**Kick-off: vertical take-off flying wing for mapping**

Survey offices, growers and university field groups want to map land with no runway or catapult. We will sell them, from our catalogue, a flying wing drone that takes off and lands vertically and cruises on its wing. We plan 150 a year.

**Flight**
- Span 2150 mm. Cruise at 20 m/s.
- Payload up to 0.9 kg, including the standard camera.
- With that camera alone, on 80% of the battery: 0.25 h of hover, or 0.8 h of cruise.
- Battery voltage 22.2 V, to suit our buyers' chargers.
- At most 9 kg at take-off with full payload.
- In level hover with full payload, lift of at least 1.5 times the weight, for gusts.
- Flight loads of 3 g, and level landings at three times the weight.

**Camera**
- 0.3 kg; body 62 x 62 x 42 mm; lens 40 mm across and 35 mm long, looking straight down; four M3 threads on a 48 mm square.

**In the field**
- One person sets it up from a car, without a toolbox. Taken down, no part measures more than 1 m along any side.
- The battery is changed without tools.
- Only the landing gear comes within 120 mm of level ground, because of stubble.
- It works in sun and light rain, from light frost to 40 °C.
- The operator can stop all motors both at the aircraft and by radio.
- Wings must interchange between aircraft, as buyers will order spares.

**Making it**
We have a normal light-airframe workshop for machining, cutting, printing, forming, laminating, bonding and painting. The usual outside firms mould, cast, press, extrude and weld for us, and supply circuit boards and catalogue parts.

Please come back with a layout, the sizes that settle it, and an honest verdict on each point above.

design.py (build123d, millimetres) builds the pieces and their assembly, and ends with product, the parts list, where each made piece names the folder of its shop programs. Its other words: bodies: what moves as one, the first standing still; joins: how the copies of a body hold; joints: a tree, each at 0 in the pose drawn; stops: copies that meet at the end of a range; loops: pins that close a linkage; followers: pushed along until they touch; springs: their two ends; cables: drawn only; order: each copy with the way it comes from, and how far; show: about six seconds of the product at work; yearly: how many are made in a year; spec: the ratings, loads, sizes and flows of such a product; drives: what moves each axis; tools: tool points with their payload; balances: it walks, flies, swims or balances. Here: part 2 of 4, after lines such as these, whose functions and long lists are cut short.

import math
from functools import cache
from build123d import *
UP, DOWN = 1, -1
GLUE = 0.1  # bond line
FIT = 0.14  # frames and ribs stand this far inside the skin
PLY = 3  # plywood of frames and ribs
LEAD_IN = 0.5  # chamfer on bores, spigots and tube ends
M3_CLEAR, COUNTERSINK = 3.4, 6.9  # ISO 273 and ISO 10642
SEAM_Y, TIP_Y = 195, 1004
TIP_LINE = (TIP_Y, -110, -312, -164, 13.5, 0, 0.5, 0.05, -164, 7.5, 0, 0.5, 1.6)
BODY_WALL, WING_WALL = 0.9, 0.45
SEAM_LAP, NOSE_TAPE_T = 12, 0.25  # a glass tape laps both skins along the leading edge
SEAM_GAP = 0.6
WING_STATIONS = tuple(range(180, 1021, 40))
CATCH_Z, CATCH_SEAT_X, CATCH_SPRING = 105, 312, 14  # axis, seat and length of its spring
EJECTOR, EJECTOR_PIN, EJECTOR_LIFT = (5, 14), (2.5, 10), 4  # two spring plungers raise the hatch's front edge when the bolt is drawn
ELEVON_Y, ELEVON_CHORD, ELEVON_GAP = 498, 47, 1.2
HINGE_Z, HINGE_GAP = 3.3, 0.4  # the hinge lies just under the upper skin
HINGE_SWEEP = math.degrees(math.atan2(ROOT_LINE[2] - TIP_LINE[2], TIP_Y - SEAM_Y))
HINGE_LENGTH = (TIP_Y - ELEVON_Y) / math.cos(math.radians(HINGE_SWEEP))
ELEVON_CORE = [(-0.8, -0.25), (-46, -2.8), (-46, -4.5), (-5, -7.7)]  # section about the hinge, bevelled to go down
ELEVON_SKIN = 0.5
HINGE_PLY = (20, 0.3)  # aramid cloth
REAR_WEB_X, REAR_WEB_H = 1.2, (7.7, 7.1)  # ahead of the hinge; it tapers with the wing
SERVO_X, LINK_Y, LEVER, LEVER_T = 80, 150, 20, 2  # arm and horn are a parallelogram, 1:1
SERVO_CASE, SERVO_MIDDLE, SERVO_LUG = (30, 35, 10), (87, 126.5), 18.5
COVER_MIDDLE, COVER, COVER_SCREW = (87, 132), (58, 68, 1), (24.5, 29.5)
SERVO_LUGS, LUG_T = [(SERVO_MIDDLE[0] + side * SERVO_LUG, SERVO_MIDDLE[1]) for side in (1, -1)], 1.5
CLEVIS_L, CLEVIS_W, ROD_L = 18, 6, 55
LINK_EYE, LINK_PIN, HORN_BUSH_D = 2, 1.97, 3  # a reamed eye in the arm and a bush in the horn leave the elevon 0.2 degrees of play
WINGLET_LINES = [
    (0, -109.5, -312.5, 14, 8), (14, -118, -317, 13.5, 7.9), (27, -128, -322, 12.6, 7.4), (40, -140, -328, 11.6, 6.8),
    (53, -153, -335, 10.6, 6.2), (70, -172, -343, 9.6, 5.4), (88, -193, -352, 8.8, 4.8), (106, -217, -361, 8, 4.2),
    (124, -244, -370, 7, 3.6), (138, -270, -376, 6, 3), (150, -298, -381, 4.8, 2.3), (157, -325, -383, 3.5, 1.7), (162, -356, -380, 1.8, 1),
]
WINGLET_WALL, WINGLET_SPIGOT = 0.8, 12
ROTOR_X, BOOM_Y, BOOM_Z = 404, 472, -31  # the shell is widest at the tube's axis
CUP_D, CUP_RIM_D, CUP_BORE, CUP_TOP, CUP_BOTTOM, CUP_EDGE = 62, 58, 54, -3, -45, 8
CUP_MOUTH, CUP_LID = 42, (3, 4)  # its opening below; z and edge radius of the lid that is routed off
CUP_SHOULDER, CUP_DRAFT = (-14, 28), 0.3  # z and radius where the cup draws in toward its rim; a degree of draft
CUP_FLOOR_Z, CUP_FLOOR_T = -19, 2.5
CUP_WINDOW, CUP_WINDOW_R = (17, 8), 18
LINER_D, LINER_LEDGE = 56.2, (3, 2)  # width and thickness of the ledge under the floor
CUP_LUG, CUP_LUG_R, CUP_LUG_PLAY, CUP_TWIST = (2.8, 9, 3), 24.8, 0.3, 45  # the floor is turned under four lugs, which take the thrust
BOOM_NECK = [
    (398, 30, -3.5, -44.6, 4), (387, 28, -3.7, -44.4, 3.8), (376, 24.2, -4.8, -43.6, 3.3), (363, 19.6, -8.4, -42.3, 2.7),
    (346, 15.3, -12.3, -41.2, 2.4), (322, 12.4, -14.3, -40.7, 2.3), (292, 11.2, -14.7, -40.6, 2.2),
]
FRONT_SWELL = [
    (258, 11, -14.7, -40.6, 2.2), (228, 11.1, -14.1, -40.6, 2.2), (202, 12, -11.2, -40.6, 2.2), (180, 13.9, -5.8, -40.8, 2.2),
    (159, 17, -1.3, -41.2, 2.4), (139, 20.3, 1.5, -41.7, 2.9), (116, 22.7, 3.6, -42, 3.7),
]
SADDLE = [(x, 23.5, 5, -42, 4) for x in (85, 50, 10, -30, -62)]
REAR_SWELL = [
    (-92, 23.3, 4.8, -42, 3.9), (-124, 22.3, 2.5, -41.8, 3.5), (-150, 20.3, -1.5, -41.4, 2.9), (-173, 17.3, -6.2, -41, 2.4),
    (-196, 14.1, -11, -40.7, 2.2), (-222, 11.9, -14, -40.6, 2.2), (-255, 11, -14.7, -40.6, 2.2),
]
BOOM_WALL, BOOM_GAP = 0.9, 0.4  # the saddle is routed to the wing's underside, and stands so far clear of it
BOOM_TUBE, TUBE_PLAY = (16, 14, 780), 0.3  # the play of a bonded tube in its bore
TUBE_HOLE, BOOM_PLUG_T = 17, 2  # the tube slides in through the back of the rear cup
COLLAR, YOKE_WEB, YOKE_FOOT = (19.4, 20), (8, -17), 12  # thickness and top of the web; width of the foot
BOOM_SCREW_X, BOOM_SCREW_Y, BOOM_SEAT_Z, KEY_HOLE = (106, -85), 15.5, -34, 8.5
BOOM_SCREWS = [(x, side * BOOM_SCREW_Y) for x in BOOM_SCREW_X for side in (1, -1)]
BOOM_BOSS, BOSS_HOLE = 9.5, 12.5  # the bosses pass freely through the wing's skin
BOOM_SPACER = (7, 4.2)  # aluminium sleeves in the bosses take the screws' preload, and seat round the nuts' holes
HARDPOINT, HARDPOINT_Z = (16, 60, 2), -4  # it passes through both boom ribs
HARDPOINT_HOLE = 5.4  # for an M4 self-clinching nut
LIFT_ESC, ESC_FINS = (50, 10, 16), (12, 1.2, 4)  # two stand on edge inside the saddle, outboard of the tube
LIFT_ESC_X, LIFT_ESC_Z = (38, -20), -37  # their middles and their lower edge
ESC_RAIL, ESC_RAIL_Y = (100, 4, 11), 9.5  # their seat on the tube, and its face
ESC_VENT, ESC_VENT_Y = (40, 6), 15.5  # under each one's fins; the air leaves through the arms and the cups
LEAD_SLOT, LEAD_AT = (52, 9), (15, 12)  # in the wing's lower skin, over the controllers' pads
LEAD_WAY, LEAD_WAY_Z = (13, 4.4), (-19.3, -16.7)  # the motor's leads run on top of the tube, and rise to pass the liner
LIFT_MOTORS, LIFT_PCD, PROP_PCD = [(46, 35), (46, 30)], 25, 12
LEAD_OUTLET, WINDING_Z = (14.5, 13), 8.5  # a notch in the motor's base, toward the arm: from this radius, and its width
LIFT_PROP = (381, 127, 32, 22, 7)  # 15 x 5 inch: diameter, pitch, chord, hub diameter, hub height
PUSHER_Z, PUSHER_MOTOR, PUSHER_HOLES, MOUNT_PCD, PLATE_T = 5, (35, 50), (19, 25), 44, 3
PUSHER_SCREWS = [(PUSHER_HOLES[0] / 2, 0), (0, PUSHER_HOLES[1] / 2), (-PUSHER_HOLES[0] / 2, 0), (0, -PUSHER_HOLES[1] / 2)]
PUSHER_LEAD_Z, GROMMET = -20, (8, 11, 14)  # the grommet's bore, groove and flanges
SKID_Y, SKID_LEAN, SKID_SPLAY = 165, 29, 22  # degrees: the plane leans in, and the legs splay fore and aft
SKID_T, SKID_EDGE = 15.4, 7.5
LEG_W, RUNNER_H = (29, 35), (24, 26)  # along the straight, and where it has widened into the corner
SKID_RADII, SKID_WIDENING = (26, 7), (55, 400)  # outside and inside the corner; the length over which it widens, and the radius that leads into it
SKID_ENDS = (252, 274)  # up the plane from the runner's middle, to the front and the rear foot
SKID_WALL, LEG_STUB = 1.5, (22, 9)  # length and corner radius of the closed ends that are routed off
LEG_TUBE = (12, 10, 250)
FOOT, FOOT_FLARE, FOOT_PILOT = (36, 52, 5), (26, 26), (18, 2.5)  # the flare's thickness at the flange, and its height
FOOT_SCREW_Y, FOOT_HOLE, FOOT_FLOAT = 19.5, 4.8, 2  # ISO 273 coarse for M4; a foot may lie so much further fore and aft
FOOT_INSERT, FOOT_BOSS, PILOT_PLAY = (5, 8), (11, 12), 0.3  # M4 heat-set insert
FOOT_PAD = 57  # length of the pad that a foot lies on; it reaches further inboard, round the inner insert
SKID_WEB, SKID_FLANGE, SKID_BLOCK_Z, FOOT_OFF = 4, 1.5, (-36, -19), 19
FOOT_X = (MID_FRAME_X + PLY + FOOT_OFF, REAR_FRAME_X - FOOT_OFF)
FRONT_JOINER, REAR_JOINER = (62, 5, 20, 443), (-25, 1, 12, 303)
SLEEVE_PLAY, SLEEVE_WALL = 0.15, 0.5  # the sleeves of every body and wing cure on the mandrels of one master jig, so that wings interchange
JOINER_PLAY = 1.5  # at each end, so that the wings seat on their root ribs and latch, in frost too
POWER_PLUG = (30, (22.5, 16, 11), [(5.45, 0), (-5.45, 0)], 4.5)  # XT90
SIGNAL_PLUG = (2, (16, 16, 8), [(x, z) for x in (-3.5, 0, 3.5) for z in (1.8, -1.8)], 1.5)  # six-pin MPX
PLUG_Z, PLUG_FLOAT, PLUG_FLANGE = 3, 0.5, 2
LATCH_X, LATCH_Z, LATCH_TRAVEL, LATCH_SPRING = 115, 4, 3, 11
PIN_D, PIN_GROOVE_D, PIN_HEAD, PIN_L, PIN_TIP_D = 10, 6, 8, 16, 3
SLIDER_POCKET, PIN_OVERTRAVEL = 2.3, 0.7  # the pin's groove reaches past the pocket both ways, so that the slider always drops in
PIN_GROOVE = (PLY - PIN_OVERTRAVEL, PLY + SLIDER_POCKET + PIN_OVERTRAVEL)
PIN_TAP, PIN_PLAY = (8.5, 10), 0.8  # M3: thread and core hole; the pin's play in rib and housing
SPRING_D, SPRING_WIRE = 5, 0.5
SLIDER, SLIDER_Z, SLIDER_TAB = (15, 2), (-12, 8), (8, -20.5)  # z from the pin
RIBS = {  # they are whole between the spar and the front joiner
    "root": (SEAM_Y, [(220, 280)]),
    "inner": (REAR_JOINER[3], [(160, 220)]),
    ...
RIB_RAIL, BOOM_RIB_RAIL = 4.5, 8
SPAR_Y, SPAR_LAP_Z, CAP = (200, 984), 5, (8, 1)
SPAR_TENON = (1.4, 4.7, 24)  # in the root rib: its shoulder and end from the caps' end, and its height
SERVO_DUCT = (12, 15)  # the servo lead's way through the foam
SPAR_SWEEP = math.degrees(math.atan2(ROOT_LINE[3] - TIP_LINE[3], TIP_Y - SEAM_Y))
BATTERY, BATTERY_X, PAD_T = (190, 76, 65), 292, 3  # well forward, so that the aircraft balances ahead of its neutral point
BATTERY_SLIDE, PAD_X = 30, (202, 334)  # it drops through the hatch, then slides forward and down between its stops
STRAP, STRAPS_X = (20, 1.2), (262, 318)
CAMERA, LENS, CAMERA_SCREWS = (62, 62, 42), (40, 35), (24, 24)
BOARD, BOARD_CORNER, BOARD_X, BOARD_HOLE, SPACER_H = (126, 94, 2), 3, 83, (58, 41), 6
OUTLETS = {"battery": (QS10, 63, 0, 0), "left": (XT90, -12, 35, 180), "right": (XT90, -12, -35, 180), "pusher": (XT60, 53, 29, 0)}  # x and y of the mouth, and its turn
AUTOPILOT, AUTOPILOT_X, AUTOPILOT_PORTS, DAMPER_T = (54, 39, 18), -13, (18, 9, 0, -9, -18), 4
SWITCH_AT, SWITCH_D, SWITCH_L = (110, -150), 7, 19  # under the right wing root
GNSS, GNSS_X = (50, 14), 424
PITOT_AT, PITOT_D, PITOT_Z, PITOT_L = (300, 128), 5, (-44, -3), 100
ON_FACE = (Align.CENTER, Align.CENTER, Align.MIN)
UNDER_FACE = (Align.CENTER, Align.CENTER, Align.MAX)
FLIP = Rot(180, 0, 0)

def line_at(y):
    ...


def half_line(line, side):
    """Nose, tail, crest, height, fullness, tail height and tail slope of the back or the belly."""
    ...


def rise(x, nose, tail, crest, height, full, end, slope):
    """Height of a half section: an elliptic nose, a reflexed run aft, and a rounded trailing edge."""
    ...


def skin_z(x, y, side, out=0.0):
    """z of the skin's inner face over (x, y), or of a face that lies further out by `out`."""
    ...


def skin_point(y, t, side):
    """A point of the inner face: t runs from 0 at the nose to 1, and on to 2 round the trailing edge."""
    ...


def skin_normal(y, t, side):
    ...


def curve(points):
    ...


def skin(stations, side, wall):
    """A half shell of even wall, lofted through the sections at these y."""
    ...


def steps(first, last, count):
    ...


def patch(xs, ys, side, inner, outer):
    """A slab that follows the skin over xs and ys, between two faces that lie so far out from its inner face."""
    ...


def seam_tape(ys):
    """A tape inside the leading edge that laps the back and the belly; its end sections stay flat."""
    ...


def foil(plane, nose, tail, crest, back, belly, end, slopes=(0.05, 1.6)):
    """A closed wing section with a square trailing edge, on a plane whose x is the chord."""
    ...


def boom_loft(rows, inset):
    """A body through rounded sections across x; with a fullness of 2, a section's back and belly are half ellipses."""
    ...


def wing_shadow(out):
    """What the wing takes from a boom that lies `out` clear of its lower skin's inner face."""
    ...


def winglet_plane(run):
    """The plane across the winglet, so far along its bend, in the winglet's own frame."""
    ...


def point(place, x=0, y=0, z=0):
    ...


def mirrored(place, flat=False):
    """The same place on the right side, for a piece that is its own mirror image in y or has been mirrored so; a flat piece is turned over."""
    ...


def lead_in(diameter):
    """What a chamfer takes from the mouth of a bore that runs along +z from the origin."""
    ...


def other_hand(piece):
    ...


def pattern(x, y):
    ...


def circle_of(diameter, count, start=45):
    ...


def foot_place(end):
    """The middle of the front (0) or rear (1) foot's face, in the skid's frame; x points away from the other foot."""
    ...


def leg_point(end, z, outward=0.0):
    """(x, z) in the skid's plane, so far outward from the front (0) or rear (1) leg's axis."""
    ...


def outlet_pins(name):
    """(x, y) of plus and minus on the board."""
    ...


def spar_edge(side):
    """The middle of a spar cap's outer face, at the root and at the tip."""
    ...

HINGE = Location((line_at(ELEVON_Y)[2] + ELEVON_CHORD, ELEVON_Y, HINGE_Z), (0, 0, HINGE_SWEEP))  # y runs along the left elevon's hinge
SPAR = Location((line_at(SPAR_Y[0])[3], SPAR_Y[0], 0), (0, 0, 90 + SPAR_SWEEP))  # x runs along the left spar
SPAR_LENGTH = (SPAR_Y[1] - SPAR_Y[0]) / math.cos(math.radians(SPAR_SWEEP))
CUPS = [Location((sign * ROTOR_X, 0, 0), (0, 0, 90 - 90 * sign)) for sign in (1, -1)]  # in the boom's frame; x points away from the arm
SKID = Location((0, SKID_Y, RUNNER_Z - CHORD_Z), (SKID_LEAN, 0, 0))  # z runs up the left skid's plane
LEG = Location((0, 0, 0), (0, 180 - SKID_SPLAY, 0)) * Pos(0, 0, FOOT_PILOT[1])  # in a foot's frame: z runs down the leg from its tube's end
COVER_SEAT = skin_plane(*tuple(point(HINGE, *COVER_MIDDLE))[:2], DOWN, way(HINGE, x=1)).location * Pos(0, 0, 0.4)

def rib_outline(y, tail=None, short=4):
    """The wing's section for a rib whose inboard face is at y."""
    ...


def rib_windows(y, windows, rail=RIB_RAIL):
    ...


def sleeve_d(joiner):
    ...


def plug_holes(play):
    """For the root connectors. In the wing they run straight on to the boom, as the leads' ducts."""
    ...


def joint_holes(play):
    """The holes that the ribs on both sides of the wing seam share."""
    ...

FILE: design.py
def make_cross_mount():
    with BuildPart() as part:
        with BuildSketch():
            Circle(PUSHER_MOTOR[0] / 2)
            for turn in (45, -45):
                SlotCenterToCenter(MOUNT_PCD, 10, rotation=turn)
            Circle(4.5, mode=Mode.SUBTRACT)
            with Locations(circle_of(MOUNT_PCD, 4)):
                Circle(M3_CLEAR / 2, mode=Mode.SUBTRACT)
        extrude(amount=PLATE_T)
        with Locations([Location((x, y, 0), (180, 0, 0)) for x, y in PUSHER_SCREWS]):
            CounterSinkHole(M3_CLEAR / 2, COUNTERSINK / 2, counter_sink_angle=90)
    return part.part


# ---------------------------------------------------------------- skids


def skid_body(inset=0.0):
    """The loop as it is moulded, with both legs closed; with an inset, the room inside it."""
    (length, lead_radius), sole, edge = SKID_WIDENING, -RUNNER_H[0] / 2, LEG_W[0] / 2
    halves = []
    for end, inward in enumerate((-1, 1)):
        top, corner = SKID_ENDS[end] - FOOT_FLARE[1] + LEG_STUB[0], leg_point(end, sole + RUNNER_H[1], edge - LEG_W[1])
        halves.append([
            (leg_point(end, sole, edge), SKID_RADII[0]), (leg_point(end, top, edge), LEG_STUB[1]), (leg_point(end, top, -edge), LEG_STUB[1]),
            (leg_point(end, corner[1] + length, -edge), lead_radius), (corner, SKID_RADII[1]), ((corner[0] + inward * length, -sole), lead_radius),
        ])
    corners = halves[0] + halves[1][::-1]
    with BuildPart() as part:
        with BuildSketch(Plane.XZ):
            Polygon([spot for spot, _ in corners], align=None)
            for spot, radius in corners:
                fillet(vertices().sort_by_distance(spot)[0], radius)
            if inset:
                offset(amount=-inset)
        extrude(amount=SKID_T / 2 - inset, both=True)
        fillet(faces().filter_by(Plane.XZ).edges(), SKID_EDGE - inset)
    return part.part


def make_skid():
    """Runner, corners and legs in one. The two tubes converge, so the loop can't slide off them."""
    with BuildPart() as part:
        add(skid_body())
        add(skid_body(SKID_WALL), mode=Mode.SUBTRACT)
        with Locations([foot_place(end) * Pos(0, 0, -FOOT_FLARE[1] - GLUE) for end in (0, 1)]):
            Box(3 * LEG_W[0], 2 * SKID_T, 2 * LEG_STUB[0], align=ON_FACE, mode=Mode.SUBTRACT)
    return part.part


def make_skid_foot():
    """It takes a leg's tube, and carries the leg's outline on into a flange under the belly."""
    (thickness, height), splay = FOOT_FLARE, math.radians(SKID_SPLAY)
    with BuildPart() as part:
        for share in steps(0, 1, 3):
            depth = height - (height - FOOT[2]) * share
            with BuildSketch(Plane((depth * math.tan(splay), 0, -depth))):
                SlotOverall(LEG_W[0] / math.cos(splay), SKID_T + (thickness - SKID_T) * (share + 2 * share**2) / 3)
        loft()
        with BuildSketch():
            SlotOverall(FOOT[1], FOOT[0], rotation=90)
            with Locations((0, FOOT_SCREW_Y), (0, -FOOT_SCREW_Y)):
                SlotCenterToCenter(FOOT_FLOAT, FOOT_HOLE, mode=Mode.SUBTRACT)
        extrude(amount=-FOOT[2])
        Cone(FOOT_PILOT[0] / 2, FOOT_PILOT[0] / 2 - LEAD_IN, FOOT_PILOT[1], align=ON_FACE)
        with Locations(LEG * Pos(0, 0, -GLUE)):
            Cylinder((LEG_TUBE[0] + TUBE_PLAY) / 2, 2 * height, align=ON_FACE, mode=Mode.SUBTRACT)
    return part.part


def skid_block(end):
    """Two pads that stand out through the belly and take the skids' feet, with a web between them, a plate on the bulkhead and a flange on the belly."""
    x, outward, top = FOOT_X[end], 1 - 2 * end, SKID_BLOCK_Z[end]
    face, belly = x - outward * FOOT_OFF, lambda inner, outer: patch((x - 30, x + 30), (-76, 76), DOWN, inner, outer)
    feet = [place * Pos(foot_place(end).position) for place in (SKID, mirrored(SKID))]
    screws = [foot * Pos(0, side * FOOT_SCREW_Y) for foot in feet for side in (1, -1)]
    half, from_face = round(point(feet[0], y=FOOT[1] / 2).Y), (Align.MIN if outward > 0 else Align.MAX, Align.CENTER, Align.MAX)
    with BuildPart() as flange:
        add(belly(-FIT - SKID_FLANGE, -FIT))
        with Locations((face, 0, 0)):
            Box(2 * FOOT_OFF + 5, 2 * half + 10, 200, align=from_face, mode=Mode.INTERSECT)
    with BuildPart() as pads:
        for foot, side in zip(feet, (1, -1)):
            with BuildSketch(foot * Pos(0, side * (FOOT[1] - FOOT_PAD) / 2)):
                SlotOverall(FOOT_PAD, FOOT[0], rotation=90)
            extrude(amount=20, dir=(0, 0, 1))
        add(belly(-30, -FIT - SKID_FLANGE / 3), mode=Mode.SUBTRACT)
    with BuildPart() as webs:
        with Locations((x, 0, top)):
            Box(SKID_WEB, 2 * half, 50, align=UNDER_FACE)
        with Locations((face, 0, top)):
            Box(SKID_FLANGE, 2 * half, 50, align=from_face)
        with Locations([(face, foot.position.Y, top) for foot in feet]):
            Box(FOOT_OFF, SKID_WEB, 50, align=from_face)
        add(belly(-FIT - SKID_FLANGE * 2 / 3, 60), mode=Mode.SUBTRACT)
    with BuildPart() as part:
        add([flange.part, pads.part, webs.part])
        with Locations(screws):
            Cylinder(FOOT_BOSS[0] / 2, FOOT_BOSS[1], align=ON_FACE)
        with Locations([screw * FLIP for screw in screws]):
            CounterSinkHole(FOOT_INSERT[0] / 2, FOOT_INSERT[0] / 2 + 0.3, FOOT_INSERT[1] + 2, 90)
        for foot in feet:
            with BuildSketch(foot):
                if end:
                    SlotCenterToCenter(FOOT_FLOAT, FOOT_PILOT[0] + 2 * PILOT_PLAY)
                else:
                    Circle(FOOT_PILOT[0] / 2 + PILOT_PLAY)
            extrude(amount=FOOT_PILOT[1] + PILOT_PLAY, mode=Mode.SUBTRACT)
    return part.part


def make_front_skid_block():
    return skid_block(0)


def make_rear_skid_block():
    return skid_block(1)


# ---------------------------------------------------------------- wing latch


def make_latch_pin():
    """Screwed to the wing's root rib. Its cone lifts the slider, which then drops into the groove."""
    r, groove = PIN_D / 2, PIN_GROOVE_D / 2
    with BuildPart() as part:
        with BuildSketch(Plane.XZ):
            Polygon((0, 0), (r, 0), (r, PIN_GROOVE[0]), (groove, PIN_GROOVE[0]), (groove, PIN_GROOVE[1]), (r, PIN_GROOVE[1]), (r, PIN_HEAD), (PIN_TIP_D / 2, PIN_L), (0, PIN_L), align=None)
        revolve(axis=Axis.Z)
        chamfer(edges().sort_by(Axis.Z)[0], 0.3)
        Cylinder(1.5, PIN_TAP[0], align=ON_FACE, mode=Mode.SUBTRACT)
        Cylinder(1.25, PIN_TAP[1], align=ON_FACE, mode=Mode.SUBTRACT)
    return part.part


def make_latch_slider():
    """Its tab lies sunk in a slot under the wing root, where a hand can't press it; a key or coin lifts it and frees the pin."""
    (low, high), eye = SLIDER_Z, (PIN_D + 2, PIN_D + 1)
    with BuildPart() as part:
        with BuildSketch(Plane.XZ):
            with Locations((0, low)):
                Rectangle(SLIDER[0], high - low, align=(Align.CENTER, Align.MIN))
                Rectangle(SLIDER_TAB[0], low - SLIDER_TAB[1], align=(Align.CENTER, Align.MAX))
            fillet(vertices().group_by(Axis.Y)[0], 2)
            with Locations((0, high)):
                Rectangle(3, 4, align=(Align.CENTER, Align.MIN))  # tang in the spring
            with Locations((0, (PIN_GROOVE_D - eye[0]) / 2 + 0.1)):
                SlotOverall(*eye, rotation=90, mode=Mode.SUBTRACT)
        extrude(amount=SLIDER[1] / 2, both=True)
    return part.part


def make_latch_housing():
    """Bonded to the body's rib (y = 0), which closes it."""
    low, high = SLIDER_Z
    with BuildPart() as part:
        with BuildSketch(Plane.XZ):
            with Locations((0, low - 3)):
                Rectangle(SLIDER[0] + 8, high + LATCH_SPRING + 5.5 - low, align=(Align.CENTER, Align.MIN))
            fillet(vertices(), 3)
        extrude(amount=6)
        with BuildSketch(Plane.XZ):
            with Locations((0, low)):
                Rectangle(SLIDER[0] + 0.4, high - low + LATCH_TRAVEL, align=(Align.CENTER, Align.MIN))
                Rectangle(SLIDER_TAB[0] + 0.4, 10)
        extrude(amount=SLIDER_POCKET, mode=Mode.SUBTRACT)
        with BuildSketch(Plane.XZ):
            with Locations((0, high - 0.5)):
                Rectangle(5.6, LATCH_SPRING + 0.5, align=(Align.CENTER, Align.MIN))
        extrude(amount=4.2, mode=Mode.SUBTRACT)
        with BuildSketch(Plane.XZ):
            Circle((PIN_D + PIN_PLAY) / 2)
        extrude(amount=6, mode=Mode.SUBTRACT)
        add(Location((0, -SLIDER_POCKET, 0), (90, 0, 0)) * lead_in(PIN_D + PIN_PLAY), mode=Mode.SUBTRACT)
    return part.part


def make_plug_cage():
    """Bonded to the body's rib (y = 0). It traps the flanges of both root sockets, which float in it."""
    plugs, rim = (SIGNAL_PLUG, POWER_PLUG), PLUG_FLANGE + PLUG_FLOAT
    with BuildPart() as part:
        with BuildSketch(Plane.XZ):
            for x, size, *_ in plugs:
                with Locations((x, 0)):
                    RectangleRounded(size[0] + 2 * rim + 5, size[2] + 2 * rim + 4, 2)
        extrude(amount=PLUG_FLANGE + 2.3)
        for margin, depth in ((rim, PLUG_FLANGE + 0.3), (PLUG_FLOAT, 6)):
            with BuildSketch(Plane.XZ):
                for x, size, *_ in plugs:
                    with Locations((x, 0)):
                        Rectangle(size[0] + 2 * margin, size[2] + 2 * margin)
            extrude(amount=depth, mode=Mode.SUBTRACT)
    return part.part


def coil(outer, wire, length):
    with BuildPart() as part:
        Cylinder(outer / 2, length, align=ON_FACE)
        Cylinder(outer / 2 - wire, length, align=ON_FACE, mode=Mode.SUBTRACT)
    return part.part


def make_latch_spring():
    return coil(SPRING_D, SPRING_WIRE, LATCH_SPRING)


def make_catch_spring():
    return coil(SPRING_D, SPRING_WIRE, CATCH_SPRING)


# ---------------------------------------------------------------- wing


def elevon_cut():
    """What is cut from the skins behind the hinge."""
    slant = math.tan(math.radians(HINGE_SWEEP))
    corners = [point(HINGE, x, y - x * slant) for x, y in ((HINGE_GAP, 0), (HINGE_GAP, HINGE_LENGTH + 10), (-70, HINGE_LENGTH + 10), (-70, 0))]
    return [(p.X, p.Y) for p in corners]


def wing_openings():
    """In the lower skin: the boom's bosses and leads, and the servo."""
    with BuildSketch() as openings:
        with Locations([(x, BOOM_Y + side * BOOM_SCREW_Y) for x in BOOM_SCREW_X for side in (1, -1)]):
            Circle(BOSS_HOLE / 2)
        with Locations((LEAD_AT[0], BOOM_Y + LEAD_AT[1])):
            SlotOverall(*LEAD_SLOT)
        with Locations(Location((COVER_SEAT.position.X, COVER_SEAT.position.Y), HINGE_SWEEP)):
            RectangleRounded(COVER[0] + 1, COVER[1] + 1, 5)
    return openings.sketch


@cache
def wing_skin(side):
    with BuildPart() as part:
        add(skin(WING_STATIONS, side, WING_WALL))
        with Locations((0, SEAM_Y + SEAM_GAP / 2, 0)):
            Box(1000, TIP_Y - GLUE - SEAM_Y - SEAM_GAP / 2, 200, align=(Align.CENTER, Align.MIN, Align.CENTER), mode=Mode.INTERSECT)
        with BuildSketch():
            Polygon(elevon_cut(), align=None)
            fillet(vertices().sort_by(Axis.X)[-1], 1.5)
            if side == DOWN:
                add(wing_openings())
        extrude(amount=100, both=True, mode=Mode.SUBTRACT)
    return part.part


def make_left_upper_skin():
    return wing_skin(UP)


def make_left_lower_skin():
    return wing_skin(DOWN)


def make_right_upper_skin():
    return other_hand(wing_skin(UP))


def make_right_lower_skin():
    return other_hand(wing_skin(DOWN))


@cache
def make_left_winglet():
    """Hollow, with a spigot that is bonded between the wing's skins."""
    crest = lambda nose, tail: nose - (nose - tail) * (TIP_LINE[1] - TIP_LINE[3]) / (TIP_LINE[1] - TIP_LINE[2])

    def spigot(y, inset):
        _, nose, tail, crest_x, back, *_, belly, _, _, _ = line_at(y)
        plane, rear = winglet_plane(0).offset(TIP_Y - y), tail + ELEVON_CHORD + 16 + 2 * inset
        xs = [rear + (nose - 2 * inset - rear) * math.cos(k * math.pi / 24) for k in range(1, 13)]
        halves = [[plane.from_local_coords((x, side * (rise(x + inset * (x > crest_x), *half_line(line_at(y), side)) - inset))) for x in xs] for side in (UP, DOWN)]
        return Wire([curve([*halves[0][::-1], plane.from_local_coords((nose - 2 * inset, 0)), *halves[1]]), Edge.make_line(halves[1][-1], halves[0][-1])])

    with BuildPart() as part:
        add(Solid.make_loft([foil(winglet_plane(run), nose, tail, crest(nose, tail), back, belly, 1) for run, nose, tail, back, belly in WINGLET_LINES]))
        add(Solid.make_loft([spigot(y, FIT - GLUE) for y in (TIP_Y - WINGLET_SPIGOT, TIP_Y + 1)]))
        add(Solid.make_loft([spigot(y, 0.3 + WINGLET_WALL) for y in (TIP_Y - WINGLET_SPIGOT - 1, TIP_Y + 5)]), mode=Mode.SUBTRACT)
        rows = [[a + (b - a) * share for a, b in zip(*WINGLET_LINES[k : k + 2])] for k in range(10) for share in (0.2, 0.7)]
        wall = WINGLET_WALL + 0.1
        add(Solid.make_loft([foil(winglet_plane(run), nose - 3 - run / 20, tail + 14, crest(nose, tail) - run / 32, back - wall, belly - wall, 0.3, (0.15, 1.4)) for run, nose, tail, back, belly in rows], ruled=True), mode=Mode.SUBTRACT)
    return part.part


def make_right_winglet():
    return other_hand(make_left_winglet())


def skew_slot(width):
    """The notch that a piece of this width needs where it crosses a rib at the spar's sweep."""
    return width / math.cos(math.radians(SPAR_SWEEP)) + PLY * math.tan(math.radians(SPAR_SWEEP)) + 2 * GLUE


@cache
def wing_rib(name):
    y, windows = RIBS[name]
    spar_x = line_at(y + PLY / 2)[3]
    hinge_x = line_at(y)[2] + ELEVON_CHORD
    with BuildPart() as part:
        with BuildSketch(Plane.XZ):
            add(rib_outline(y, hinge_x + REAR_WEB_X + PLY + 2 * GLUE if y > ELEVON_Y else None, SEAM_LAP + 2 if SPAR_Y[0] < y < SPAR_Y[1] else 4))
            add(rib_windows(y, windows, BOOM_RIB_RAIL if "boom" in name else RIB_RAIL), mode=Mode.SUBTRACT)
            if SPAR_Y[0] < y < SPAR_Y[1]:
                with Locations((spar_x, SPAR_LAP_Z)):
                    Rectangle(skew_slot(PLY), 40, align=(Align.CENTER, Align.MAX), mode=Mode.SUBTRACT)
                for side in (UP, DOWN):
                    with Locations((spar_x, skin_z(spar_x, y + PLY / 2, side, -FIT))):
                        Rectangle(skew_slot(CAP[0]), 2 * (CAP[1] + GLUE), mode=Mode.SUBTRACT)
            if y > ELEVON_Y:
                with Locations((hinge_x, HINGE_Z - HINGE_PLY[1])):
                    Rectangle(HINGE_PLY[0] + 2, 10, align=(Align.CENTER, Align.MIN), mode=Mode.SUBTRACT)
            if "boom" in name:
                with Locations([(x, HARDPOINT_Z + HARDPOINT[2] / 2) for x in BOOM_SCREW_X]):
                    Rectangle(HARDPOINT[0] + 4 * GLUE, HARDPOINT[2] + 2 * GLUE, mode=Mode.SUBTRACT)
            if "inner" in name:
                add(plug_holes(2 * GLUE), mode=Mode.SUBTRACT)
            if name == "root":
                add(joint_holes(GLUE), mode=Mode.SUBTRACT)
                with Locations((LATCH_X, LATCH_Z)):
                    Circle(M3_CLEAR / 2, mode=Mode.SUBTRACT)
                with Locations((spar_x, SPAR_LAP_Z)):
                    Rectangle(skew_slot(PLY), SPAR_TENON[2] + 2 * GLUE, mode=Mode.SUBTRACT)
            for joiner in (FRONT_JOINER, REAR_JOINER):
                if SEAM_Y < y <= joiner[3]:
                    with Locations(joiner[:2]):
                        Circle(sleeve_d(joiner) / 2 + GLUE, mode=Mode.SUBTRACT)
        extrude(amount=PLY / 2, both=True)
    return part.part


def make_root_rib():
    return wing_rib("root")


def make_inner_rib():
    return wing_rib("inner")


def make_inner_boom_rib():
    return wing_rib("inner boom")


def make_outer_boom_rib():
    return wing_rib("outer boom")


def make_tip_rib():
    return wing_rib("tip")


def spar_edges():
    """z of the web's top and bottom, at the root and at the tip."""
    return [[p.Z - side * (CAP[1] + 0.05) for p in spar_edge(side)] for side in (UP, DOWN)]


def spar_laps():
    return [(y + PLY / 2 - SPAR_Y[0]) / math.cos(math.radians(SPAR_SWEEP)) for y, _ in RIBS.values() if SPAR_Y[0] < y < SPAR_Y[1]]


def spar_holes(inset=0.0):
    """The foam runs through them."""
    with BuildSketch() as holes:
        for s in range(35, round(SPAR_LENGTH) - 20, 42):
            top, bottom = (root + (tip - root) * s / SPAR_LENGTH for root, tip in spar_edges())
            if min(abs(s - lap) for lap in spar_laps()) > 24:
                with Locations((s, (top + bottom) / 2)):
                    SlotOverall(28 - 2 * inset, round((top - bottom) * 0.52) - 2 * inset)
    return holes.sketch


def make_spar_web():
    """Tenoned into the root rib and half-lapped with the others, between two carbon caps."""
    (top, bottom), (shoulder, end, tenon) = spar_edges(), SPAR_TENON
    with BuildPart() as part:
        with BuildSketch(Plane.XZ):
            Polygon((-shoulder, bottom[0]), (0, bottom[0]), (SPAR_LENGTH, bottom[1]), (SPAR_LENGTH, top[1]), (0, top[0]), (-shoulder, top[0]), align=None)
            with Locations((0, SPAR_LAP_Z)):
                Rectangle(2 * end, tenon)
            with Locations([(s, SPAR_LAP_Z) for s in spar_laps()]):
                Rectangle(skew_slot(PLY), 40, align=(Align.CENTER, Align.MIN), mode=Mode.SUBTRACT)
            add(spar_holes(), mode=Mode.SUBTRACT)
        extrude(amount=PLY / 2, both=True)
    return part.part


@cache
def make_left_nose_tape():
    with BuildPart() as part:
        add(seam_tape(steps(SPAR_Y[0], SPAR_Y[1], 16)))
    return part.part


def foam(first, last):
    """The room between the skins from one rib to another, less the spar."""
    ys, sections = (RIBS[first][0] + PLY + GLUE, RIBS[last][0] - GLUE), []
    for y in steps(*ys, 6):
        inset = lambda t: FIT + (NOSE_TAPE_T + GLUE) * (t < 0.3)
        back, belly = ([Vector((p := skin_point(y, t, side) - skin_normal(y, t, side) * inset(t)).X, y, p.Z * (t > 0)) for t in steps(0, 0.98, 20)] for side in (UP, DOWN))
        sections.append(Wire([curve(back), Edge.make_line(back[-1], belly[-1]), curve(belly)]))
    with BuildPart() as spar:
        with BuildSketch(Plane.XZ):
            Rectangle(2.2 * SPAR_LENGTH, 100)
            add(spar_holes(GLUE), mode=Mode.SUBTRACT)
        extrude(amount=PLY / 2 + GLUE, both=True)
    with BuildPart() as part:
        add(Solid.make_loft(sections))
        add(SPAR * spar.part, mode=Mode.SUBTRACT)
        with Locations([spar_cap_place(side) * Pos(0, 0, -CAP[1] - GLUE) for side in (UP, DOWN)]):
            Box(SPAR_LENGTH + 20, CAP[0] + 2 * GLUE, 4, align=ON_FACE, mode=Mode.SUBTRACT)
    return part.part


def duct_bars():
    """The room of two waxed bars that lie through the inner ribs while the foam rises, and are drawn out at the root."""
    with BuildPart() as part:
        with BuildSketch(Plane.XZ.offset(-BOOM_Y)):
            add(plug_holes(GLUE))
        extrude(amount=BOOM_Y - SEAM_Y + 60)
    return part.part


def servo_former():
    """The room of a soft silicone former for the servo and its lead, which is pulled out through the servo's opening."""
    with BuildPart() as part:
        with Locations(HINGE * Pos(*COVER_MIDDLE, SERVO_CASE[2] / 2 + 1)):
            Box(COVER[0] + 14, COVER[1] + 14, 40, align=UNDER_FACE)
        with BuildSketch(Plane.XY.offset(HINGE_Z)):
            for a, b in zip(SERVO_WAY, SERVO_WAY[1:]):
                SlotCenterPoint(((a.X + b.X) / 2, (a.Y + b.Y) / 2), (b.X, b.Y), SERVO_DUCT[0])
        extrude(amount=SERVO_DUCT[1] / 2, both=True)
    return part.part

@cache
def make_left_inner_foam():
    """Poured through the root rib's window, with the closed wing bolted between the two halves of its female cradle.
    It bonds to both skins and keeps them from buckling."""
    y, windows = RIBS["inner"]
    with BuildPart() as part:
        add(foam("root", "inner boom"))
        with BuildSketch(Plane.XZ.offset(GLUE - y)):
            Rectangle(1000, 100)
            add(rib_windows(y, [(rear + 1, front - 1) for rear, front in windows], RIB_RAIL + 2), mode=Mode.SUBTRACT)
        extrude(amount=-PLY - 2 * GLUE, mode=Mode.SUBTRACT)
        add(duct_bars(), mode=Mode.SUBTRACT)
        for joiner in (FRONT_JOINER, REAR_JOINER):
            with Locations(joiner_place(joiner)):
                Cylinder(sleeve_d(joiner) / 2 + GLUE, joiner[3] + PLY + GLUE / 2, align=ON_FACE, mode=Mode.SUBTRACT)
        with Locations(PIN_PLACE):
            Cylinder(5, PLY + 4, align=UNDER_FACE, mode=Mode.SUBTRACT)
        with Locations([(x, BOOM_Y, HARDPOINT_Z + HARDPOINT[2] / 2) for x in BOOM_SCREW_X]):
            Box(*(size + 1 for size in HARDPOINT), mode=Mode.SUBTRACT)
    return part.part


@cache
def make_left_outer_foam():
    """Poured in the same cradle, through the servo's opening, which the former then stops."""
    with BuildPart() as part:
        add(foam("outer boom", "tip"))
        with Locations(HINGE * Pos(REAR_WEB_X + PLY + GLUE, HINGE_LENGTH / 2, 0)):
            Box(100, HINGE_LENGTH + 100, 60, align=(Align.MAX, Align.CENTER, Align.CENTER), mode=Mode.SUBTRACT)
        with Locations(HINGE * Pos(0, HINGE_LENGTH / 2, -0.5)):
            Box(HINGE_PLY[0] + 1, HINGE_LENGTH + 100, 20, align=ON_FACE, mode=Mode.SUBTRACT)
        add(servo_former(), mode=Mode.SUBTRACT)
        with Locations([(x, BOOM_Y, HARDPOINT_Z + HARDPOINT[2] / 2) for x in BOOM_SCREW_X]):
            Box(*(size + 1 for size in HARDPOINT), mode=Mode.SUBTRACT)
    return part.part


def make_right_nose_tape():
    return other_hand(make_left_nose_tape())


def make_right_inner_foam():
    return other_hand(make_left_inner_foam())


def make_right_outer_foam():
    return other_hand(make_left_outer_foam())


def make_rear_web():
    half = HINGE_LENGTH / 2 - 2
    with BuildPart() as part:
        with BuildSketch(Plane.XZ):
            Polygon((-half, 0), (-half, -REAR_WEB_H[0]), (half, -REAR_WEB_H[1]), (half, 0), align=None)
        extrude(amount=PLY / 2, both=True)
    return part.part


def make_hardpoint():
    with BuildPart() as part:
        with BuildSketch():
            Rectangle(*HARDPOINT[:2])
            with Locations((0, BOOM_SCREW_Y), (0, -BOOM_SCREW_Y)):
                Circle(HARDPOINT_HOLE / 2, mode=Mode.SUBTRACT)
        extrude(amount=HARDPOINT[2])
    return part.part


def sleeve_plug(joiner):
    with BuildPart() as part:
        Cylinder((joiner[2] - GLUE) / 2, PLY, align=ON_FACE)
    return part.part


def make_front_sleeve_plug():
    return sleeve_plug(FRONT_JOINER)


def make_rear_sleeve_plug():
    return sleeve_plug(REAR_JOINER)


# ---------------------------------------------------------------- elevon and its drive


def elevon_plan(front, rear):
    """From x = front to x = rear; the ends run fore and aft."""
    slant, gap = math.tan(math.radians(HINGE_SWEEP)), ELEVON_GAP / math.cos(math.radians(HINGE_SWEEP))
    with BuildSketch() as plan:
        Polygon([(x, y - x * slant) for x, y in ((front, gap), (front, HINGE_LENGTH - gap), (rear, HINGE_LENGTH - gap), (rear, gap))], align=None)
    return plan.sketch


@cache
def make_left_elevon():
    with BuildPart() as part:
        with BuildSketch(Plane.XZ.offset(10)):
            Polygon(ELEVON_CORE, align=None)
        extrude(amount=HINGE_LENGTH + 40, dir=(0, 1, 0))
        extrude(elevon_plan(5, -55), 20, both=True, mode=Mode.INTERSECT)
    return part.part


def make_right_elevon():
    return other_hand(make_left_elevon())


def make_elevon_skin():
    with BuildPart() as part:
        extrude(elevon_plan(-HINGE_GAP, ELEVON_CORE[1][0]), ELEVON_SKIN / 2, both=True)
    return part.part


def make_hinge_ply():
    with BuildPart() as part:
        Box(HINGE_PLY[0], HINGE_LENGTH - 10, HINGE_PLY[1])
    return part.part


def make_horn():
    """Its foot is bonded under the elevon, and its eye lies plumb under the hinge."""
    (x0, z0), (x1, z1) = ELEVON_CORE[2:]
    under = lambda x: z0 + (z1 - z0) * (x - x0) / (x1 - x0) - GLUE / 2
    with BuildPart() as part:
        with BuildSketch(Plane.XZ):
            Polygon((-28, under(-28)), (-28, under(-28) - 1.2), (-6, under(-6) - 1.2), (-6, under(-6)), align=None)
        extrude(amount=8, both=True)
        with BuildSketch(Plane.XZ):
            Polygon((-24, under(-24) - 0.6), (-2, -LEVER - 2), (2, -LEVER + 2), (-7, under(-7) - 0.6), align=None)
            with Locations((0, -LEVER)):
                Circle(3)
                Circle(HORN_BUSH_D / 2 + GLUE, mode=Mode.SUBTRACT)
        extrude(amount=LEVER_T / 2, both=True)
    return part.part


def make_servo_frame():
    """Bonded inside the lower skin; the cover is screwed to it."""
    with BuildPart() as part:
        with BuildSketch():
            RectangleRounded(COVER[0] + 12, COVER[1] + 12, 10)
            RectangleRounded(COVER[0] - 10, COVER[1] - 12, 9, mode=Mode.SUBTRACT)
        extrude(amount=1.5)
        with Locations(pattern(*COVER_SCREW)):
            Cylinder(2.8, 6.5, align=ON_FACE)
            Cylinder(0.9, 6.5, align=ON_FACE, mode=Mode.SUBTRACT)
    return part.part


@cache
def make_left_servo_cover():
    """The servo is screwed to its two posts, and its arm passes the slot."""
    seat = Plane(HINGE.inverse() * COVER_SEAT)
    with BuildPart() as part:
        with Locations([(x, y, -LUG_T / 2) for x, y in SERVO_LUGS]):
            Cylinder(2.9, 20, align=UNDER_FACE)
            Hole(0.9, 7)
        split(bisect_by=seat.offset(-COVER[2] / 2))
        with BuildSketch(seat):
            RectangleRounded(*COVER[:2], 4.5)
            with Locations(pattern(*COVER_SCREW)):
                Circle(1.2, mode=Mode.SUBTRACT)
            with Locations((SERVO_X - COVER_MIDDLE[0], LINK_Y - COVER_MIDDLE[1])):
                SlotOverall(25, LEVER_T + 2, mode=Mode.SUBTRACT)
        extrude(amount=-COVER[2])
    return part.part


def make_right_servo_cover():
    return other_hand(make_left_servo_cover())


# ---------------------------------------------------------------- boom


def cup(inset):
    """A motor cup as it is blown: drafted both ways from the parting, drawn in toward the rim, and closed above and below."""
    (lid, lid_edge), (shoulder, shoulder_radius), r = CUP_LID, CUP_SHOULDER, CUP_D / 2 - inset
    taper = ((CUP_D - CUP_RIM_D) / 2 - CUP_DRAFT) / (CUP_TOP - shoulder)
    foot, knee, top = (r - CUP_DRAFT, CUP_BOTTOM + inset), (r - CUP_DRAFT, shoulder), (r - CUP_DRAFT - taper * (lid - inset - shoulder), lid - inset)
    with BuildPart() as part:
        with BuildSketch(Plane.XZ):
            Polygon((0, foot[1]), foot, (r, BOOM_Z), knee, top, (0, top[1]), align=None)
            for spot, radius in ((foot, CUP_EDGE), (knee, shoulder_radius), (top, lid_edge)):
                fillet(vertices().sort_by_distance(spot)[0], radius - inset)
        revolve(axis=Axis.Z)
    return part.part


@cache
def boom_body(inset=0.0):
    """Cups, arms and saddle as they are blown; with an inset, the room inside them."""
    rows = BOOM_NECK + FRONT_SWELL + SADDLE + REAR_SWELL + [(-x, *rest) for x, *rest in BOOM_NECK[::-1]]
    barrel = cup(inset)
    with BuildPart() as part:
        add(boom_loft(rows, inset))
        add([place * barrel for place in CUPS])
    return part.part


def along_boom(x):
    return Location((x, 0, BOOM_Z), (0, 90, 0))


@cache
def make_left_boom():
    """One shell from cup to cup. The cups are opened above and below, and the saddle toward the wing."""
    with BuildPart() as part:
        add(boom_body())
        add(boom_body(BOOM_WALL), mode=Mode.SUBTRACT)
        add(wing_shadow(WING_WALL + BOOM_GAP), mode=Mode.SUBTRACT)
        with Locations([place * Pos(0, 0, CUP_TOP) for place in CUPS]):
            Cylinder(CUP_D / 2, 20, align=ON_FACE, mode=Mode.SUBTRACT)
            Cylinder((LINER_D + TUBE_PLAY) / 2, CUP_TOP - CUP_FLOOR_Z, align=UNDER_FACE, mode=Mode.SUBTRACT)
            Cylinder(CUP_MOUTH / 2, 60, align=UNDER_FACE, mode=Mode.SUBTRACT)
        with BuildSketch(Plane.XY.offset(BOOM_Z)):
            with Locations(BOOM_SCREWS):
                Circle(KEY_HOLE / 2)
            with Locations([(x, ESC_VENT_Y) for x in LIFT_ESC_X]):
                SlotOverall(*ESC_VENT)
        extrude(amount=-20, mode=Mode.SUBTRACT)
        with Locations(along_boom(-ROTOR_X)):
            Cylinder(TUBE_HOLE / 2, CUP_D, align=UNDER_FACE, mode=Mode.SUBTRACT)
    return part.part


def make_right_boom():
    return other_hand(make_left_boom())


def make_boom_plug():
    """It closes the tube's way in, flush with the rear cup."""
    outside, inside = cup(0), cup(BOOM_PLUG_T)
    with BuildPart() as part:
        add(Rot(0, 0, 180) * outside)
        add(Rot(0, 0, 180) * inside, mode=Mode.SUBTRACT)
        with Locations(along_boom(0)):
            Cylinder((TUBE_HOLE - TUBE_PLAY) / 2, CUP_D, align=ON_FACE, mode=Mode.INTERSECT)
    return part.part


def make_cup_liner():
    """A ring inside the cup. It holds the floor between a ledge and four lugs, and has a socket for the tube's end."""
    ledge, socket_x = CUP_FLOOR_Z - CUP_FLOOR_T - GLUE / 2, BOOM_TUBE[2] / 2 - ROTOR_X
    under, r = ledge - LINER_LEDGE[1], LINER_D / 2
    with BuildPart() as part:
        with BuildSketch(Plane.XZ):
            Polygon((r, under), (r, CUP_TOP), (-r, CUP_TOP), (-r, BOOM_Z - BOOM_TUBE[1] / 2), (0, under), align=None)
        extrude(amount=LINER_D, both=True)
        Cylinder(CUP_BORE / 2, -CUP_BOTTOM, align=UNDER_FACE, mode=Mode.SUBTRACT)
        with BuildSketch(Plane.XY.offset(under)):
            Circle(r - LEAD_IN)
            Circle(CUP_BORE / 2 - LINER_LEDGE[0], mode=Mode.SUBTRACT)
        extrude(amount=LINER_LEDGE[1])
        with BuildSketch(Plane.YZ.offset(socket_x)):
            with Locations((0, BOOM_Z)):
                Circle(COLLAR[0] / 2)
            with Locations((0, ledge)):
                Rectangle(COLLAR[0], COLLAR[0], align=(Align.CENTER, Align.MIN), mode=Mode.SUBTRACT)
        extrude(amount=-r)
        Cylinder(r, -CUP_BOTTOM, rotation=(0, 0, 60), align=UNDER_FACE, mode=Mode.INTERSECT)
        with Locations(along_boom(0)):
            Cylinder((BOOM_TUBE[0] + TUBE_PLAY) / 2, CUP_D, mode=Mode.SUBTRACT)
        with Locations((0, 0, CUP_FLOOR_Z + CUP_LUG_PLAY)):
            with PolarLocations(CUP_LUG_R, 4, CUP_TWIST):
                Box(*CUP_LUG, align=(Align.MIN, Align.CENTER, Align.MIN))
        with BuildSketch(Plane.YZ):
            with Locations((0, LEAD_WAY_Z[1])):
                SlotOverall(*LEAD_WAY)
        extrude(amount=-CUP_D, mode=Mode.SUBTRACT)
    return part.part


def make_boom_yoke():
    """A collar on the tube, with two bosses that reach up to a hardpoint and a foot on the shell's floor.
    Both yokes are screwed to the wing while their bonds cure."""
    (thickness, top), floor = YOKE_WEB, SADDLE[0][3] + BOOM_WALL
    with BuildPart() as part:
        with BuildSketch(Plane.YZ):
            with Locations((0, BOOM_SEAT_Z)):
                Rectangle(2 * BOOM_SCREW_Y, top - BOOM_SEAT_Z, align=(Align.CENTER, Align.MIN))
                Rectangle(YOKE_FOOT, BOOM_SEAT_Z - floor, align=(Align.CENTER, Align.MAX))
            with Locations((0, top)):
                RectangleRounded(LEAD_WAY[0], 2 * (top - BOOM_Z) - BOOM_TUBE[0] - 1, 2, mode=Mode.SUBTRACT)  # the motor's leads pass
        extrude(amount=thickness / 2, both=True)
        with Locations(along_boom(0)):
            Cylinder(COLLAR[0] / 2, COLLAR[1])
            Cylinder((BOOM_TUBE[0] + TUBE_PLAY) / 2, COLLAR[1], mode=Mode.SUBTRACT)
        chamfer([face.inner_wires()[0].edge() for face in faces().sort_by(Axis.X)[:: len(faces()) - 1]], LEAD_IN)
        with Locations([(0, side * BOOM_SCREW_Y, HARDPOINT_Z) for side in (1, -1)]):
            Cylinder(BOOM_BOSS / 2, HARDPOINT_Z - BOOM_SEAT_Z, align=UNDER_FACE)
            CounterSinkHole(BOOM_SPACER[0] / 2 + GLUE, BOOM_SPACER[0] / 2 + LEAD_IN, 40, 90)
    return part.part


def make_controller_rail():
    """A flat seat along the tube for both controllers."""
    with BuildPart() as part:
        with Locations((0, ESC_RAIL_Y, BOOM_Z)):
            Box(*ESC_RAIL, align=(Align.CENTER, Align.MAX, Align.CENTER))
        with Locations(along_boom(0)):
            Cylinder(BOOM_TUBE[0] / 2 + GLUE, ESC_RAIL[0], mode=Mode.SUBTRACT)
    return part.part


def make_cup_floor():
    with BuildPart() as part:
        with BuildSketch():
            Circle((CUP_BORE - TUBE_PLAY) / 2)
            Circle(4.5, mode=Mode.SUBTRACT)
            with PolarLocations(LIFT_PCD / 2 - 1.5, 4, 45):
                SlotCenterToCenter(3, M3_CLEAR, mode=Mode.SUBTRACT)  # M3 on a circle of 19 to 25
            with PolarLocations(CUP_WINDOW_R, 2):
                SlotOverall(*CUP_WINDOW, rotation=90, mode=Mode.SUBTRACT)  # air and rain
            with PolarLocations(CUP_LUG_R - 0.5, 4):
                Rectangle(CUP_LUG[0], CUP_LUG[1] + 2, align=(Align.MIN, Align.CENTER), mode=Mode.SUBTRACT)  # the lugs pass
        extrude(amount=-CUP_FLOOR_T)
    return part.part


# ---------------------------------------------------------------- power board and pads


def make_power_board():
    with BuildPart() as part:
        with BuildSketch():
            RectangleRounded(*BOARD[:2], BOARD_CORNER)
            with Locations(pattern(*BOARD_HOLE)):
                Circle(1.6, mode=Mode.SUBTRACT)
            for name, (kind, *_) in OUTLETS.items():
                with Locations(outlet_pins(name)):
                    Circle(kind[2] / 2 + GLUE, mode=Mode.SUBTRACT)
        extrude(amount=BOARD[2])
    return part.part


def pad(length, width, thickness):
    with BuildPart() as part:
        with BuildSketch():
            RectangleRounded(length, width, 4)
        extrude(amount=thickness)
    return part.part


def make_battery_pad():
    return pad(PAD_X[1] - PAD_X[0], BATTERY[1] - 6, PAD_T)


def make_damper():
    return pad(AUTOPILOT[0] - 4, AUTOPILOT[1] - 4, DAMPER_T)


# ---------------------------------------------------------------- bought parts


def screw(d, length, head_d, head_h, crown=0.3, sunk=False):
    """The head bears on z = 0, or if sunk lies flush with it."""
    r = head_d / 2
    head = [(d / 2, -head_h), (r, 0), (0, 0)] if sunk else [(d / 2, 0), (r, 0), (r, head_h - crown), (r - crown, head_h), (0, head_h)]
    with BuildPart() as part:
        with BuildSketch(Plane.XZ):
            Polygon((0, -length), (d * 0.38, -length), (d / 2, d * 0.12 - length), *head, align=None)
        revolve(axis=Axis.Z)
        with BuildSketch(Plane.XY.offset(0 if sunk else head_h)):
            RegularPolygon(d / 3, 6, major_radius=False)
        extrude(amount=-head_h * 0.55, mode=Mode.SUBTRACT)
    return part.part


def nut(d, flats, height, locking=0):
    with BuildPart() as part:
        with BuildSketch():
            RegularPolygon(flats / 2, 6, major_radius=False)
        extrude(amount=height)
        if locking:
            Cylinder(flats * 0.46, locking, align=ON_FACE)
        Cylinder(d / 2, 2 * max(height, locking), mode=Mode.SUBTRACT)
    return part.part


def stepped(bore, *lengths):
    """A round part along z from (diameter, z from, z to)."""
    with BuildPart() as part:
        for d, low, high in lengths:
            with Locations((0, 0, low)):
                Cylinder(d / 2, high - low, align=ON_FACE)
        if bore:
            Cylinder(bore / 2, 2000, mode=Mode.SUBTRACT)
    return part.part


def case(size, edge=1.5):
    with BuildPart() as part:
        Box(*size)
        fillet(edges(), edge)
    return part.part


def carbon_tube(d, bore, length):
    with BuildPart() as part:
        Cylinder(d / 2, length)
        chamfer(edges().filter_by(GeomType.CIRCLE), LEAD_IN)
        Cylinder(bore / 2, length, mode=Mode.SUBTRACT)
    return part.part


def joiner_tube(joiner):
    return carbon_tube(joiner[2], joiner[2] - 2, 2 * (joiner[3] - JOINER_PLAY))


def sleeve(joiner, low, high):
    return stepped(joiner[2] + SLEEVE_PLAY, (sleeve_d(joiner), low, high))


def make_spar_cap():
    with BuildPart() as part:
        Box(round(SPAR_LENGTH) - 1, *CAP, align=UNDER_FACE)
    return part.part


def lift_stator(motor):
    """Its leads leave on the -x side."""
    d, height = motor
    with BuildPart() as part:
        Cylinder(d / 2 - 2, 6, align=ON_FACE)
        with Locations((-LEAD_OUTLET[0], 0, 0)):
            Box(d, LEAD_OUTLET[1], 6, align=(Align.MAX, Align.CENTER, Align.MIN), mode=Mode.SUBTRACT)
        Cylinder(6.5, height - 7.5, align=ON_FACE)
        with Locations((0, 0, WINDING_Z)):
            with PolarLocations(12, 12):
                Box(14.5, 3.2, height - 19, align=ON_FACE)  # wound teeth
        with Locations(circle_of(LIFT_PCD, 4)):
            Cylinder(1.5, 5, align=ON_FACE, mode=Mode.SUBTRACT)
        Cylinder(2.03, height, align=ON_FACE, mode=Mode.SUBTRACT)
    return part.part


def lift_rotor(motor):
    d, height = motor
    with BuildPart() as part:
        with BuildSketch(Plane.XZ):
            Polygon(
                (0, 1), (2, 1), (2, height - 7.4), (d / 2 - 3, height - 7.4), (d / 2 - 3, 6.6), (d / 2, 6.6), (d / 2, height - 6), (d / 2 - 3, height - 3),
                (11, height - 2), (11, height), (2, height), (2, height + LIFT_PROP[4] - 1), (0, height + LIFT_PROP[4] - 1), align=None,
            )
        revolve(axis=Axis.Z)
        with Locations([(x, y, height) for x, y in circle_of(31, 6)]):
            Cylinder(3.5, 16, mode=Mode.SUBTRACT)  # air through the bell
        with Locations([(x, y, height) for x, y in circle_of(PROP_PCD, 2, 90)]):
            Hole(1.5, 6.5)
    return part.part


def make_lift_controller():
    """Its solder pads lie along its upper edge, and its fins stand upright on the +y side."""
    (length, width, height), (count, thickness, depth) = LIFT_ESC, ESC_FINS
    with BuildPart() as part:
        with Locations((0, -depth / 2, 0)):
            Box(length, width - depth, height, align=ON_FACE)
        with GridLocations((length - thickness) / (count - 1), 0, count, 1):
            Box(thickness, width, height, align=ON_FACE)
    return part.part


def make_pusher_stator():
    d, length = PUSHER_MOTOR
    with BuildPart() as part:
        Cylinder(d / 2, 8, align=ON_FACE)
        Cylinder(d / 2 - 3.5, length - 9, align=ON_FACE)
        with Locations((0, PUSHER_LEAD_Z - PUSHER_Z + 3, 2)):
            Box(9, 14, 6, align=ON_FACE)  # lead outlet
        with Locations(PUSHER_SCREWS):
            Cylinder(1.5, 6.5, align=ON_FACE, mode=Mode.SUBTRACT)
        Cylinder(2.53, length, align=ON_FACE, mode=Mode.SUBTRACT)
    return part.part


def make_pusher_rotor():
    d, length = PUSHER_MOTOR
    with BuildPart() as part:
        with BuildSketch(Plane.XZ):
            Polygon(
                (0, 1), (2.5, 1), (2.5, length - 8.9), (d / 2 - 3, length - 8.9), (d / 2 - 3, 8.6), (d / 2, 8.6), (d / 2, length - 7), (d / 2 - 3, length - 4),
                (10, length - 3), (10, length), (3, length), (3, length + 21), (0, length + 21), align=None,
            )
        revolve(axis=Axis.Z)
    return part.part


def propeller(size, hand, bore, screws=()):
    """Two twisted blades along x. With hand = 1 it drives along +z when it turns anticlockwise about it."""
    diameter, pitch, chord, hub_d, hub_h = size
    sections = []
    for share, width, thick in ((0.03, 0.45, 0.36), (0.11, 0.52, 0.28), (0.21, 0.8, 0.14), (0.34, 1, 0.09), (0.5, 0.95, 0.08), (0.68, 0.78, 0.08), (0.85, 0.56, 0.09), (1, 0.24, 0.14)):
        r = share * diameter / 2 - 0.1
        twist = hand * math.atan(pitch / (2 * math.pi * r)) * min(share / 0.25, 1) ** 2.4
        plane = Plane((r, 0, hub_h / 2), x_dir=(0, math.cos(twist), math.sin(twist)), z_dir=(1, 0, 0))
        ring = [plane.from_local_coords((x, y * thick)) for x, y in circle_of(chord * width, 12, 0)]
        sections.append(Wire([curve(ring[:7]), curve(ring[6:] + ring[:1])]))
    blade = Solid.make_loft(sections)
    with BuildPart() as part:
        Cylinder(hub_d / 2, hub_h, align=ON_FACE)
        add([blade, blade.rotate(Axis.Z, 180)])
        Cylinder(bore / 2, 3 * hub_h, mode=Mode.SUBTRACT)
        for spot in screws:
            with Locations(spot):
                Cylinder(1.6, 3 * hub_h, mode=Mode.SUBTRACT)
    return part.part


def make_servo():
    """It lies on its side, with its lugs in the middle plane."""
    with BuildPart() as part:
        with Locations(SERVO_MIDDLE):
            Box(*SERVO_CASE)
            chamfer(edges().filter_by(Axis.Y), 0.8)
        with BuildSketch():
            with Locations(SERVO_MIDDLE):
                SlotCenterToCenter(2 * SERVO_LUG, 6)
            with Locations(SERVO_LUGS):
                Circle(1.2, mode=Mode.SUBTRACT)
        extrude(amount=LUG_T / 2, both=True)
        with Locations(Location((SERVO_X, SERVO_MIDDLE[1] + SERVO_CASE[1] / 2, 0), (-90, 0, 0))):
            Hole(2.53, 8)
    return part.part


def make_servo_arm():
    """With the servo's output shaft, along z; the arm lies along x."""
    with BuildPart() as part:
        with BuildSketch():
            Circle(4)
            Polygon((0, -3.6), (LEVER, -2.5), (LEVER, 2.5), (0, 3.6), align=None)
            with Locations((LEVER, 0)):
                Circle(2.5)
                Circle(LINK_EYE / 2, mode=Mode.SUBTRACT)
        extrude(amount=LEVER_T / 2, both=True)
        Cylinder(2.5, LINK_Y - SERVO_MIDDLE[1] - SERVO_CASE[1] / 2 + 7.9, align=UNDER_FACE)
    return part.part


def make_clevis():
    """Its pin lies along z, and its M2 socket along x."""
    with BuildPart() as part:
        with BuildSketch():
            with Locations((4, 0)):
                SlotOverall(13, 5)
        extrude(amount=CLEVIS_W / 2, both=True)
        with Locations(Location((CLEVIS_L, 0, 0), (0, 90, 0))):
            Cylinder(2.2, 9, align=UNDER_FACE)
            Hole(1, 7.5)
        Box(19, 8, LEVER_T + 0.3, mode=Mode.SUBTRACT)
        Cylinder(LINK_EYE / 2, CLEVIS_W, mode=Mode.SUBTRACT)
    return part.part


def make_clevis_pin():
    """A ground shank through the eyes, and an M2 end for the nut."""
    with BuildPart() as part:
        add(stepped(0, (4, 0, 1.6), (LINK_PIN, 1 - CLEVIS_W, 0), (2, -CLEVIS_W - 3.5, 1 - CLEVIS_W)))
        with Locations((0, 0, 1.6)):
            Box(0.6, 5, 1.6, mode=Mode.SUBTRACT)
    return part.part


def root_connector(plug, male):
    """One half of a plug that mates at the wing seam (y = 0). The socket has a flange behind the body's rib."""
    _, size, pins, d = plug
    with BuildPart() as part:
        Box(*size, align=(Align.CENTER, Align.MIN if male else Align.MAX, Align.CENTER))
        chamfer(edges().filter_by(Axis.Y).group_by(Axis.X)[0], 1.5)  # its key, on the minus side
        if not male:
            with Locations((0, -PLY - PLUG_FLANGE / 2 - 0.15, 0)):
                Box(size[0] + 2 * PLUG_FLANGE, PLUG_FLANGE, size[2] + 2 * PLUG_FLANGE)
        with BuildSketch(Plane.XZ):
            with Locations(pins):
                Circle(d / 2 + (0 if male else 0.05))
        extrude(amount=7 if male else 7.5, mode=Mode.ADD if male else Mode.SUBTRACT)
    return part.part


def keyed(length, width, height):
    """A connector's nose along x, with two corners cut off as its key."""
    with BuildPart() as part:
        Box(length, width, height)
        chamfer(edges().filter_by(Axis.X).group_by(Axis.Y)[-1], height / 4)
    return part.part


def board_socket(kind):
    """It lies on the board, soldered by two pins; its mouth is at x = 0."""
    (length, width, height), pitch, d, back, _ = kind
    with BuildPart() as part:
        Box(length, width, height, align=(Align.MAX, Align.CENTER, Align.CENTER))
        with Locations([(-back, side * pitch / 2, -height / 2) for side in (1, -1)]):
            Cylinder(d / 2, BOARD[2] + 1.5, align=UNDER_FACE)
        add(keyed(length - 2, width - 2, height - 2), mode=Mode.SUBTRACT)
    return part.part


def lead_plug(kind):
    (length, width, height), *_, grip = kind
    with BuildPart() as part:
        Box(grip, width, height - 0.6, align=(Align.MIN, Align.CENTER, Align.CENTER))
        add(keyed(length - 2.4, width - 2.05, height - 2.05))
    return part.part


def strap(size, width):
    """A hook-and-loop strap round a load of this size, its pad and the floor."""
    with BuildPart() as part:
        with BuildSketch(Plane.YZ):
            with Locations((0, (size[2] - PAD_T - PLY) / 2)):
                RectangleRounded(size[1] + 2 * STRAP[1], size[2] + PAD_T + PLY + 2 * STRAP[1], STRAP[1] + 0.5)
                RectangleRounded(size[1], size[2] + PAD_T + PLY, 0.5, mode=Mode.SUBTRACT)
        extrude(amount=width / 2, both=True)
    return part.part


def make_camera():
    with BuildPart() as part:
        Box(*CAMERA, align=ON_FACE)
        fillet(edges(), 3)
        Cylinder(LENS[0] / 2, LENS[1], align=UNDER_FACE)
        with Locations((0, 0, -LENS[1])):
            Cone(LENS[0] / 2 - 3, LENS[0] / 2 - 8, 3, align=ON_FACE, mode=Mode.SUBTRACT)
        with Locations(pattern(*CAMERA_SCREWS)):
            Cylinder(1.5, 6.5, align=ON_FACE, mode=Mode.SUBTRACT)
    return part.part


def make_autopilot():
    with BuildPart() as part:
        Box(*AUTOPILOT, align=ON_FACE)
        fillet(edges().filter_by(Axis.Z), 3)
        with Locations([(x, side * AUTOPILOT[1] / 2, AUTOPILOT[2] / 2) for x in AUTOPILOT_PORTS for side in (1, -1)]):
            Box(7.5, 3, 4.5, mode=Mode.SUBTRACT)  # keyed JST-GH sockets
    return part.part


def make_gnss():
    with BuildPart() as part:
        Cylinder(GNSS[0] / 2, GNSS[1], align=ON_FACE)
        fillet(edges().sort_by(Axis.Z)[-1], 4)
    return part.part


def make_pitot():
    with BuildPart() as part:
        with BuildLine(Plane.XZ):
            FilletPolyline((0, PITOT_Z[1]), (0, PITOT_Z[0]), (PITOT_L, PITOT_Z[0]), radius=12)
        with BuildSketch(Plane.XY.offset(PITOT_Z[1])):
            Circle(PITOT_D / 2)
            Circle(1, mode=Mode.SUBTRACT)
        sweep()
    return part.part


def make_safety_switch():
    with BuildPart() as part:
        add(stepped(0, (11, 5 - SWITCH_L, 0), (SWITCH_D, 0, 4), (4, 4, 6.5)))
        Box(6, 0.6, SWITCH_L, align=UNDER_FACE)  # its tags
    return part.part


def make_ejector():
    with BuildPart() as part:
        Cylinder(EJECTOR[0] / 2, EJECTOR[1], align=ON_FACE)
        chamfer(edges().sort_by(Axis.Z)[0], 0.3)
        with Locations((0, 0, EJECTOR[1])):
            Hole(EJECTOR_PIN[0] / 2 + 0.03, EJECTOR_PIN[1] - 1)
    return part.part
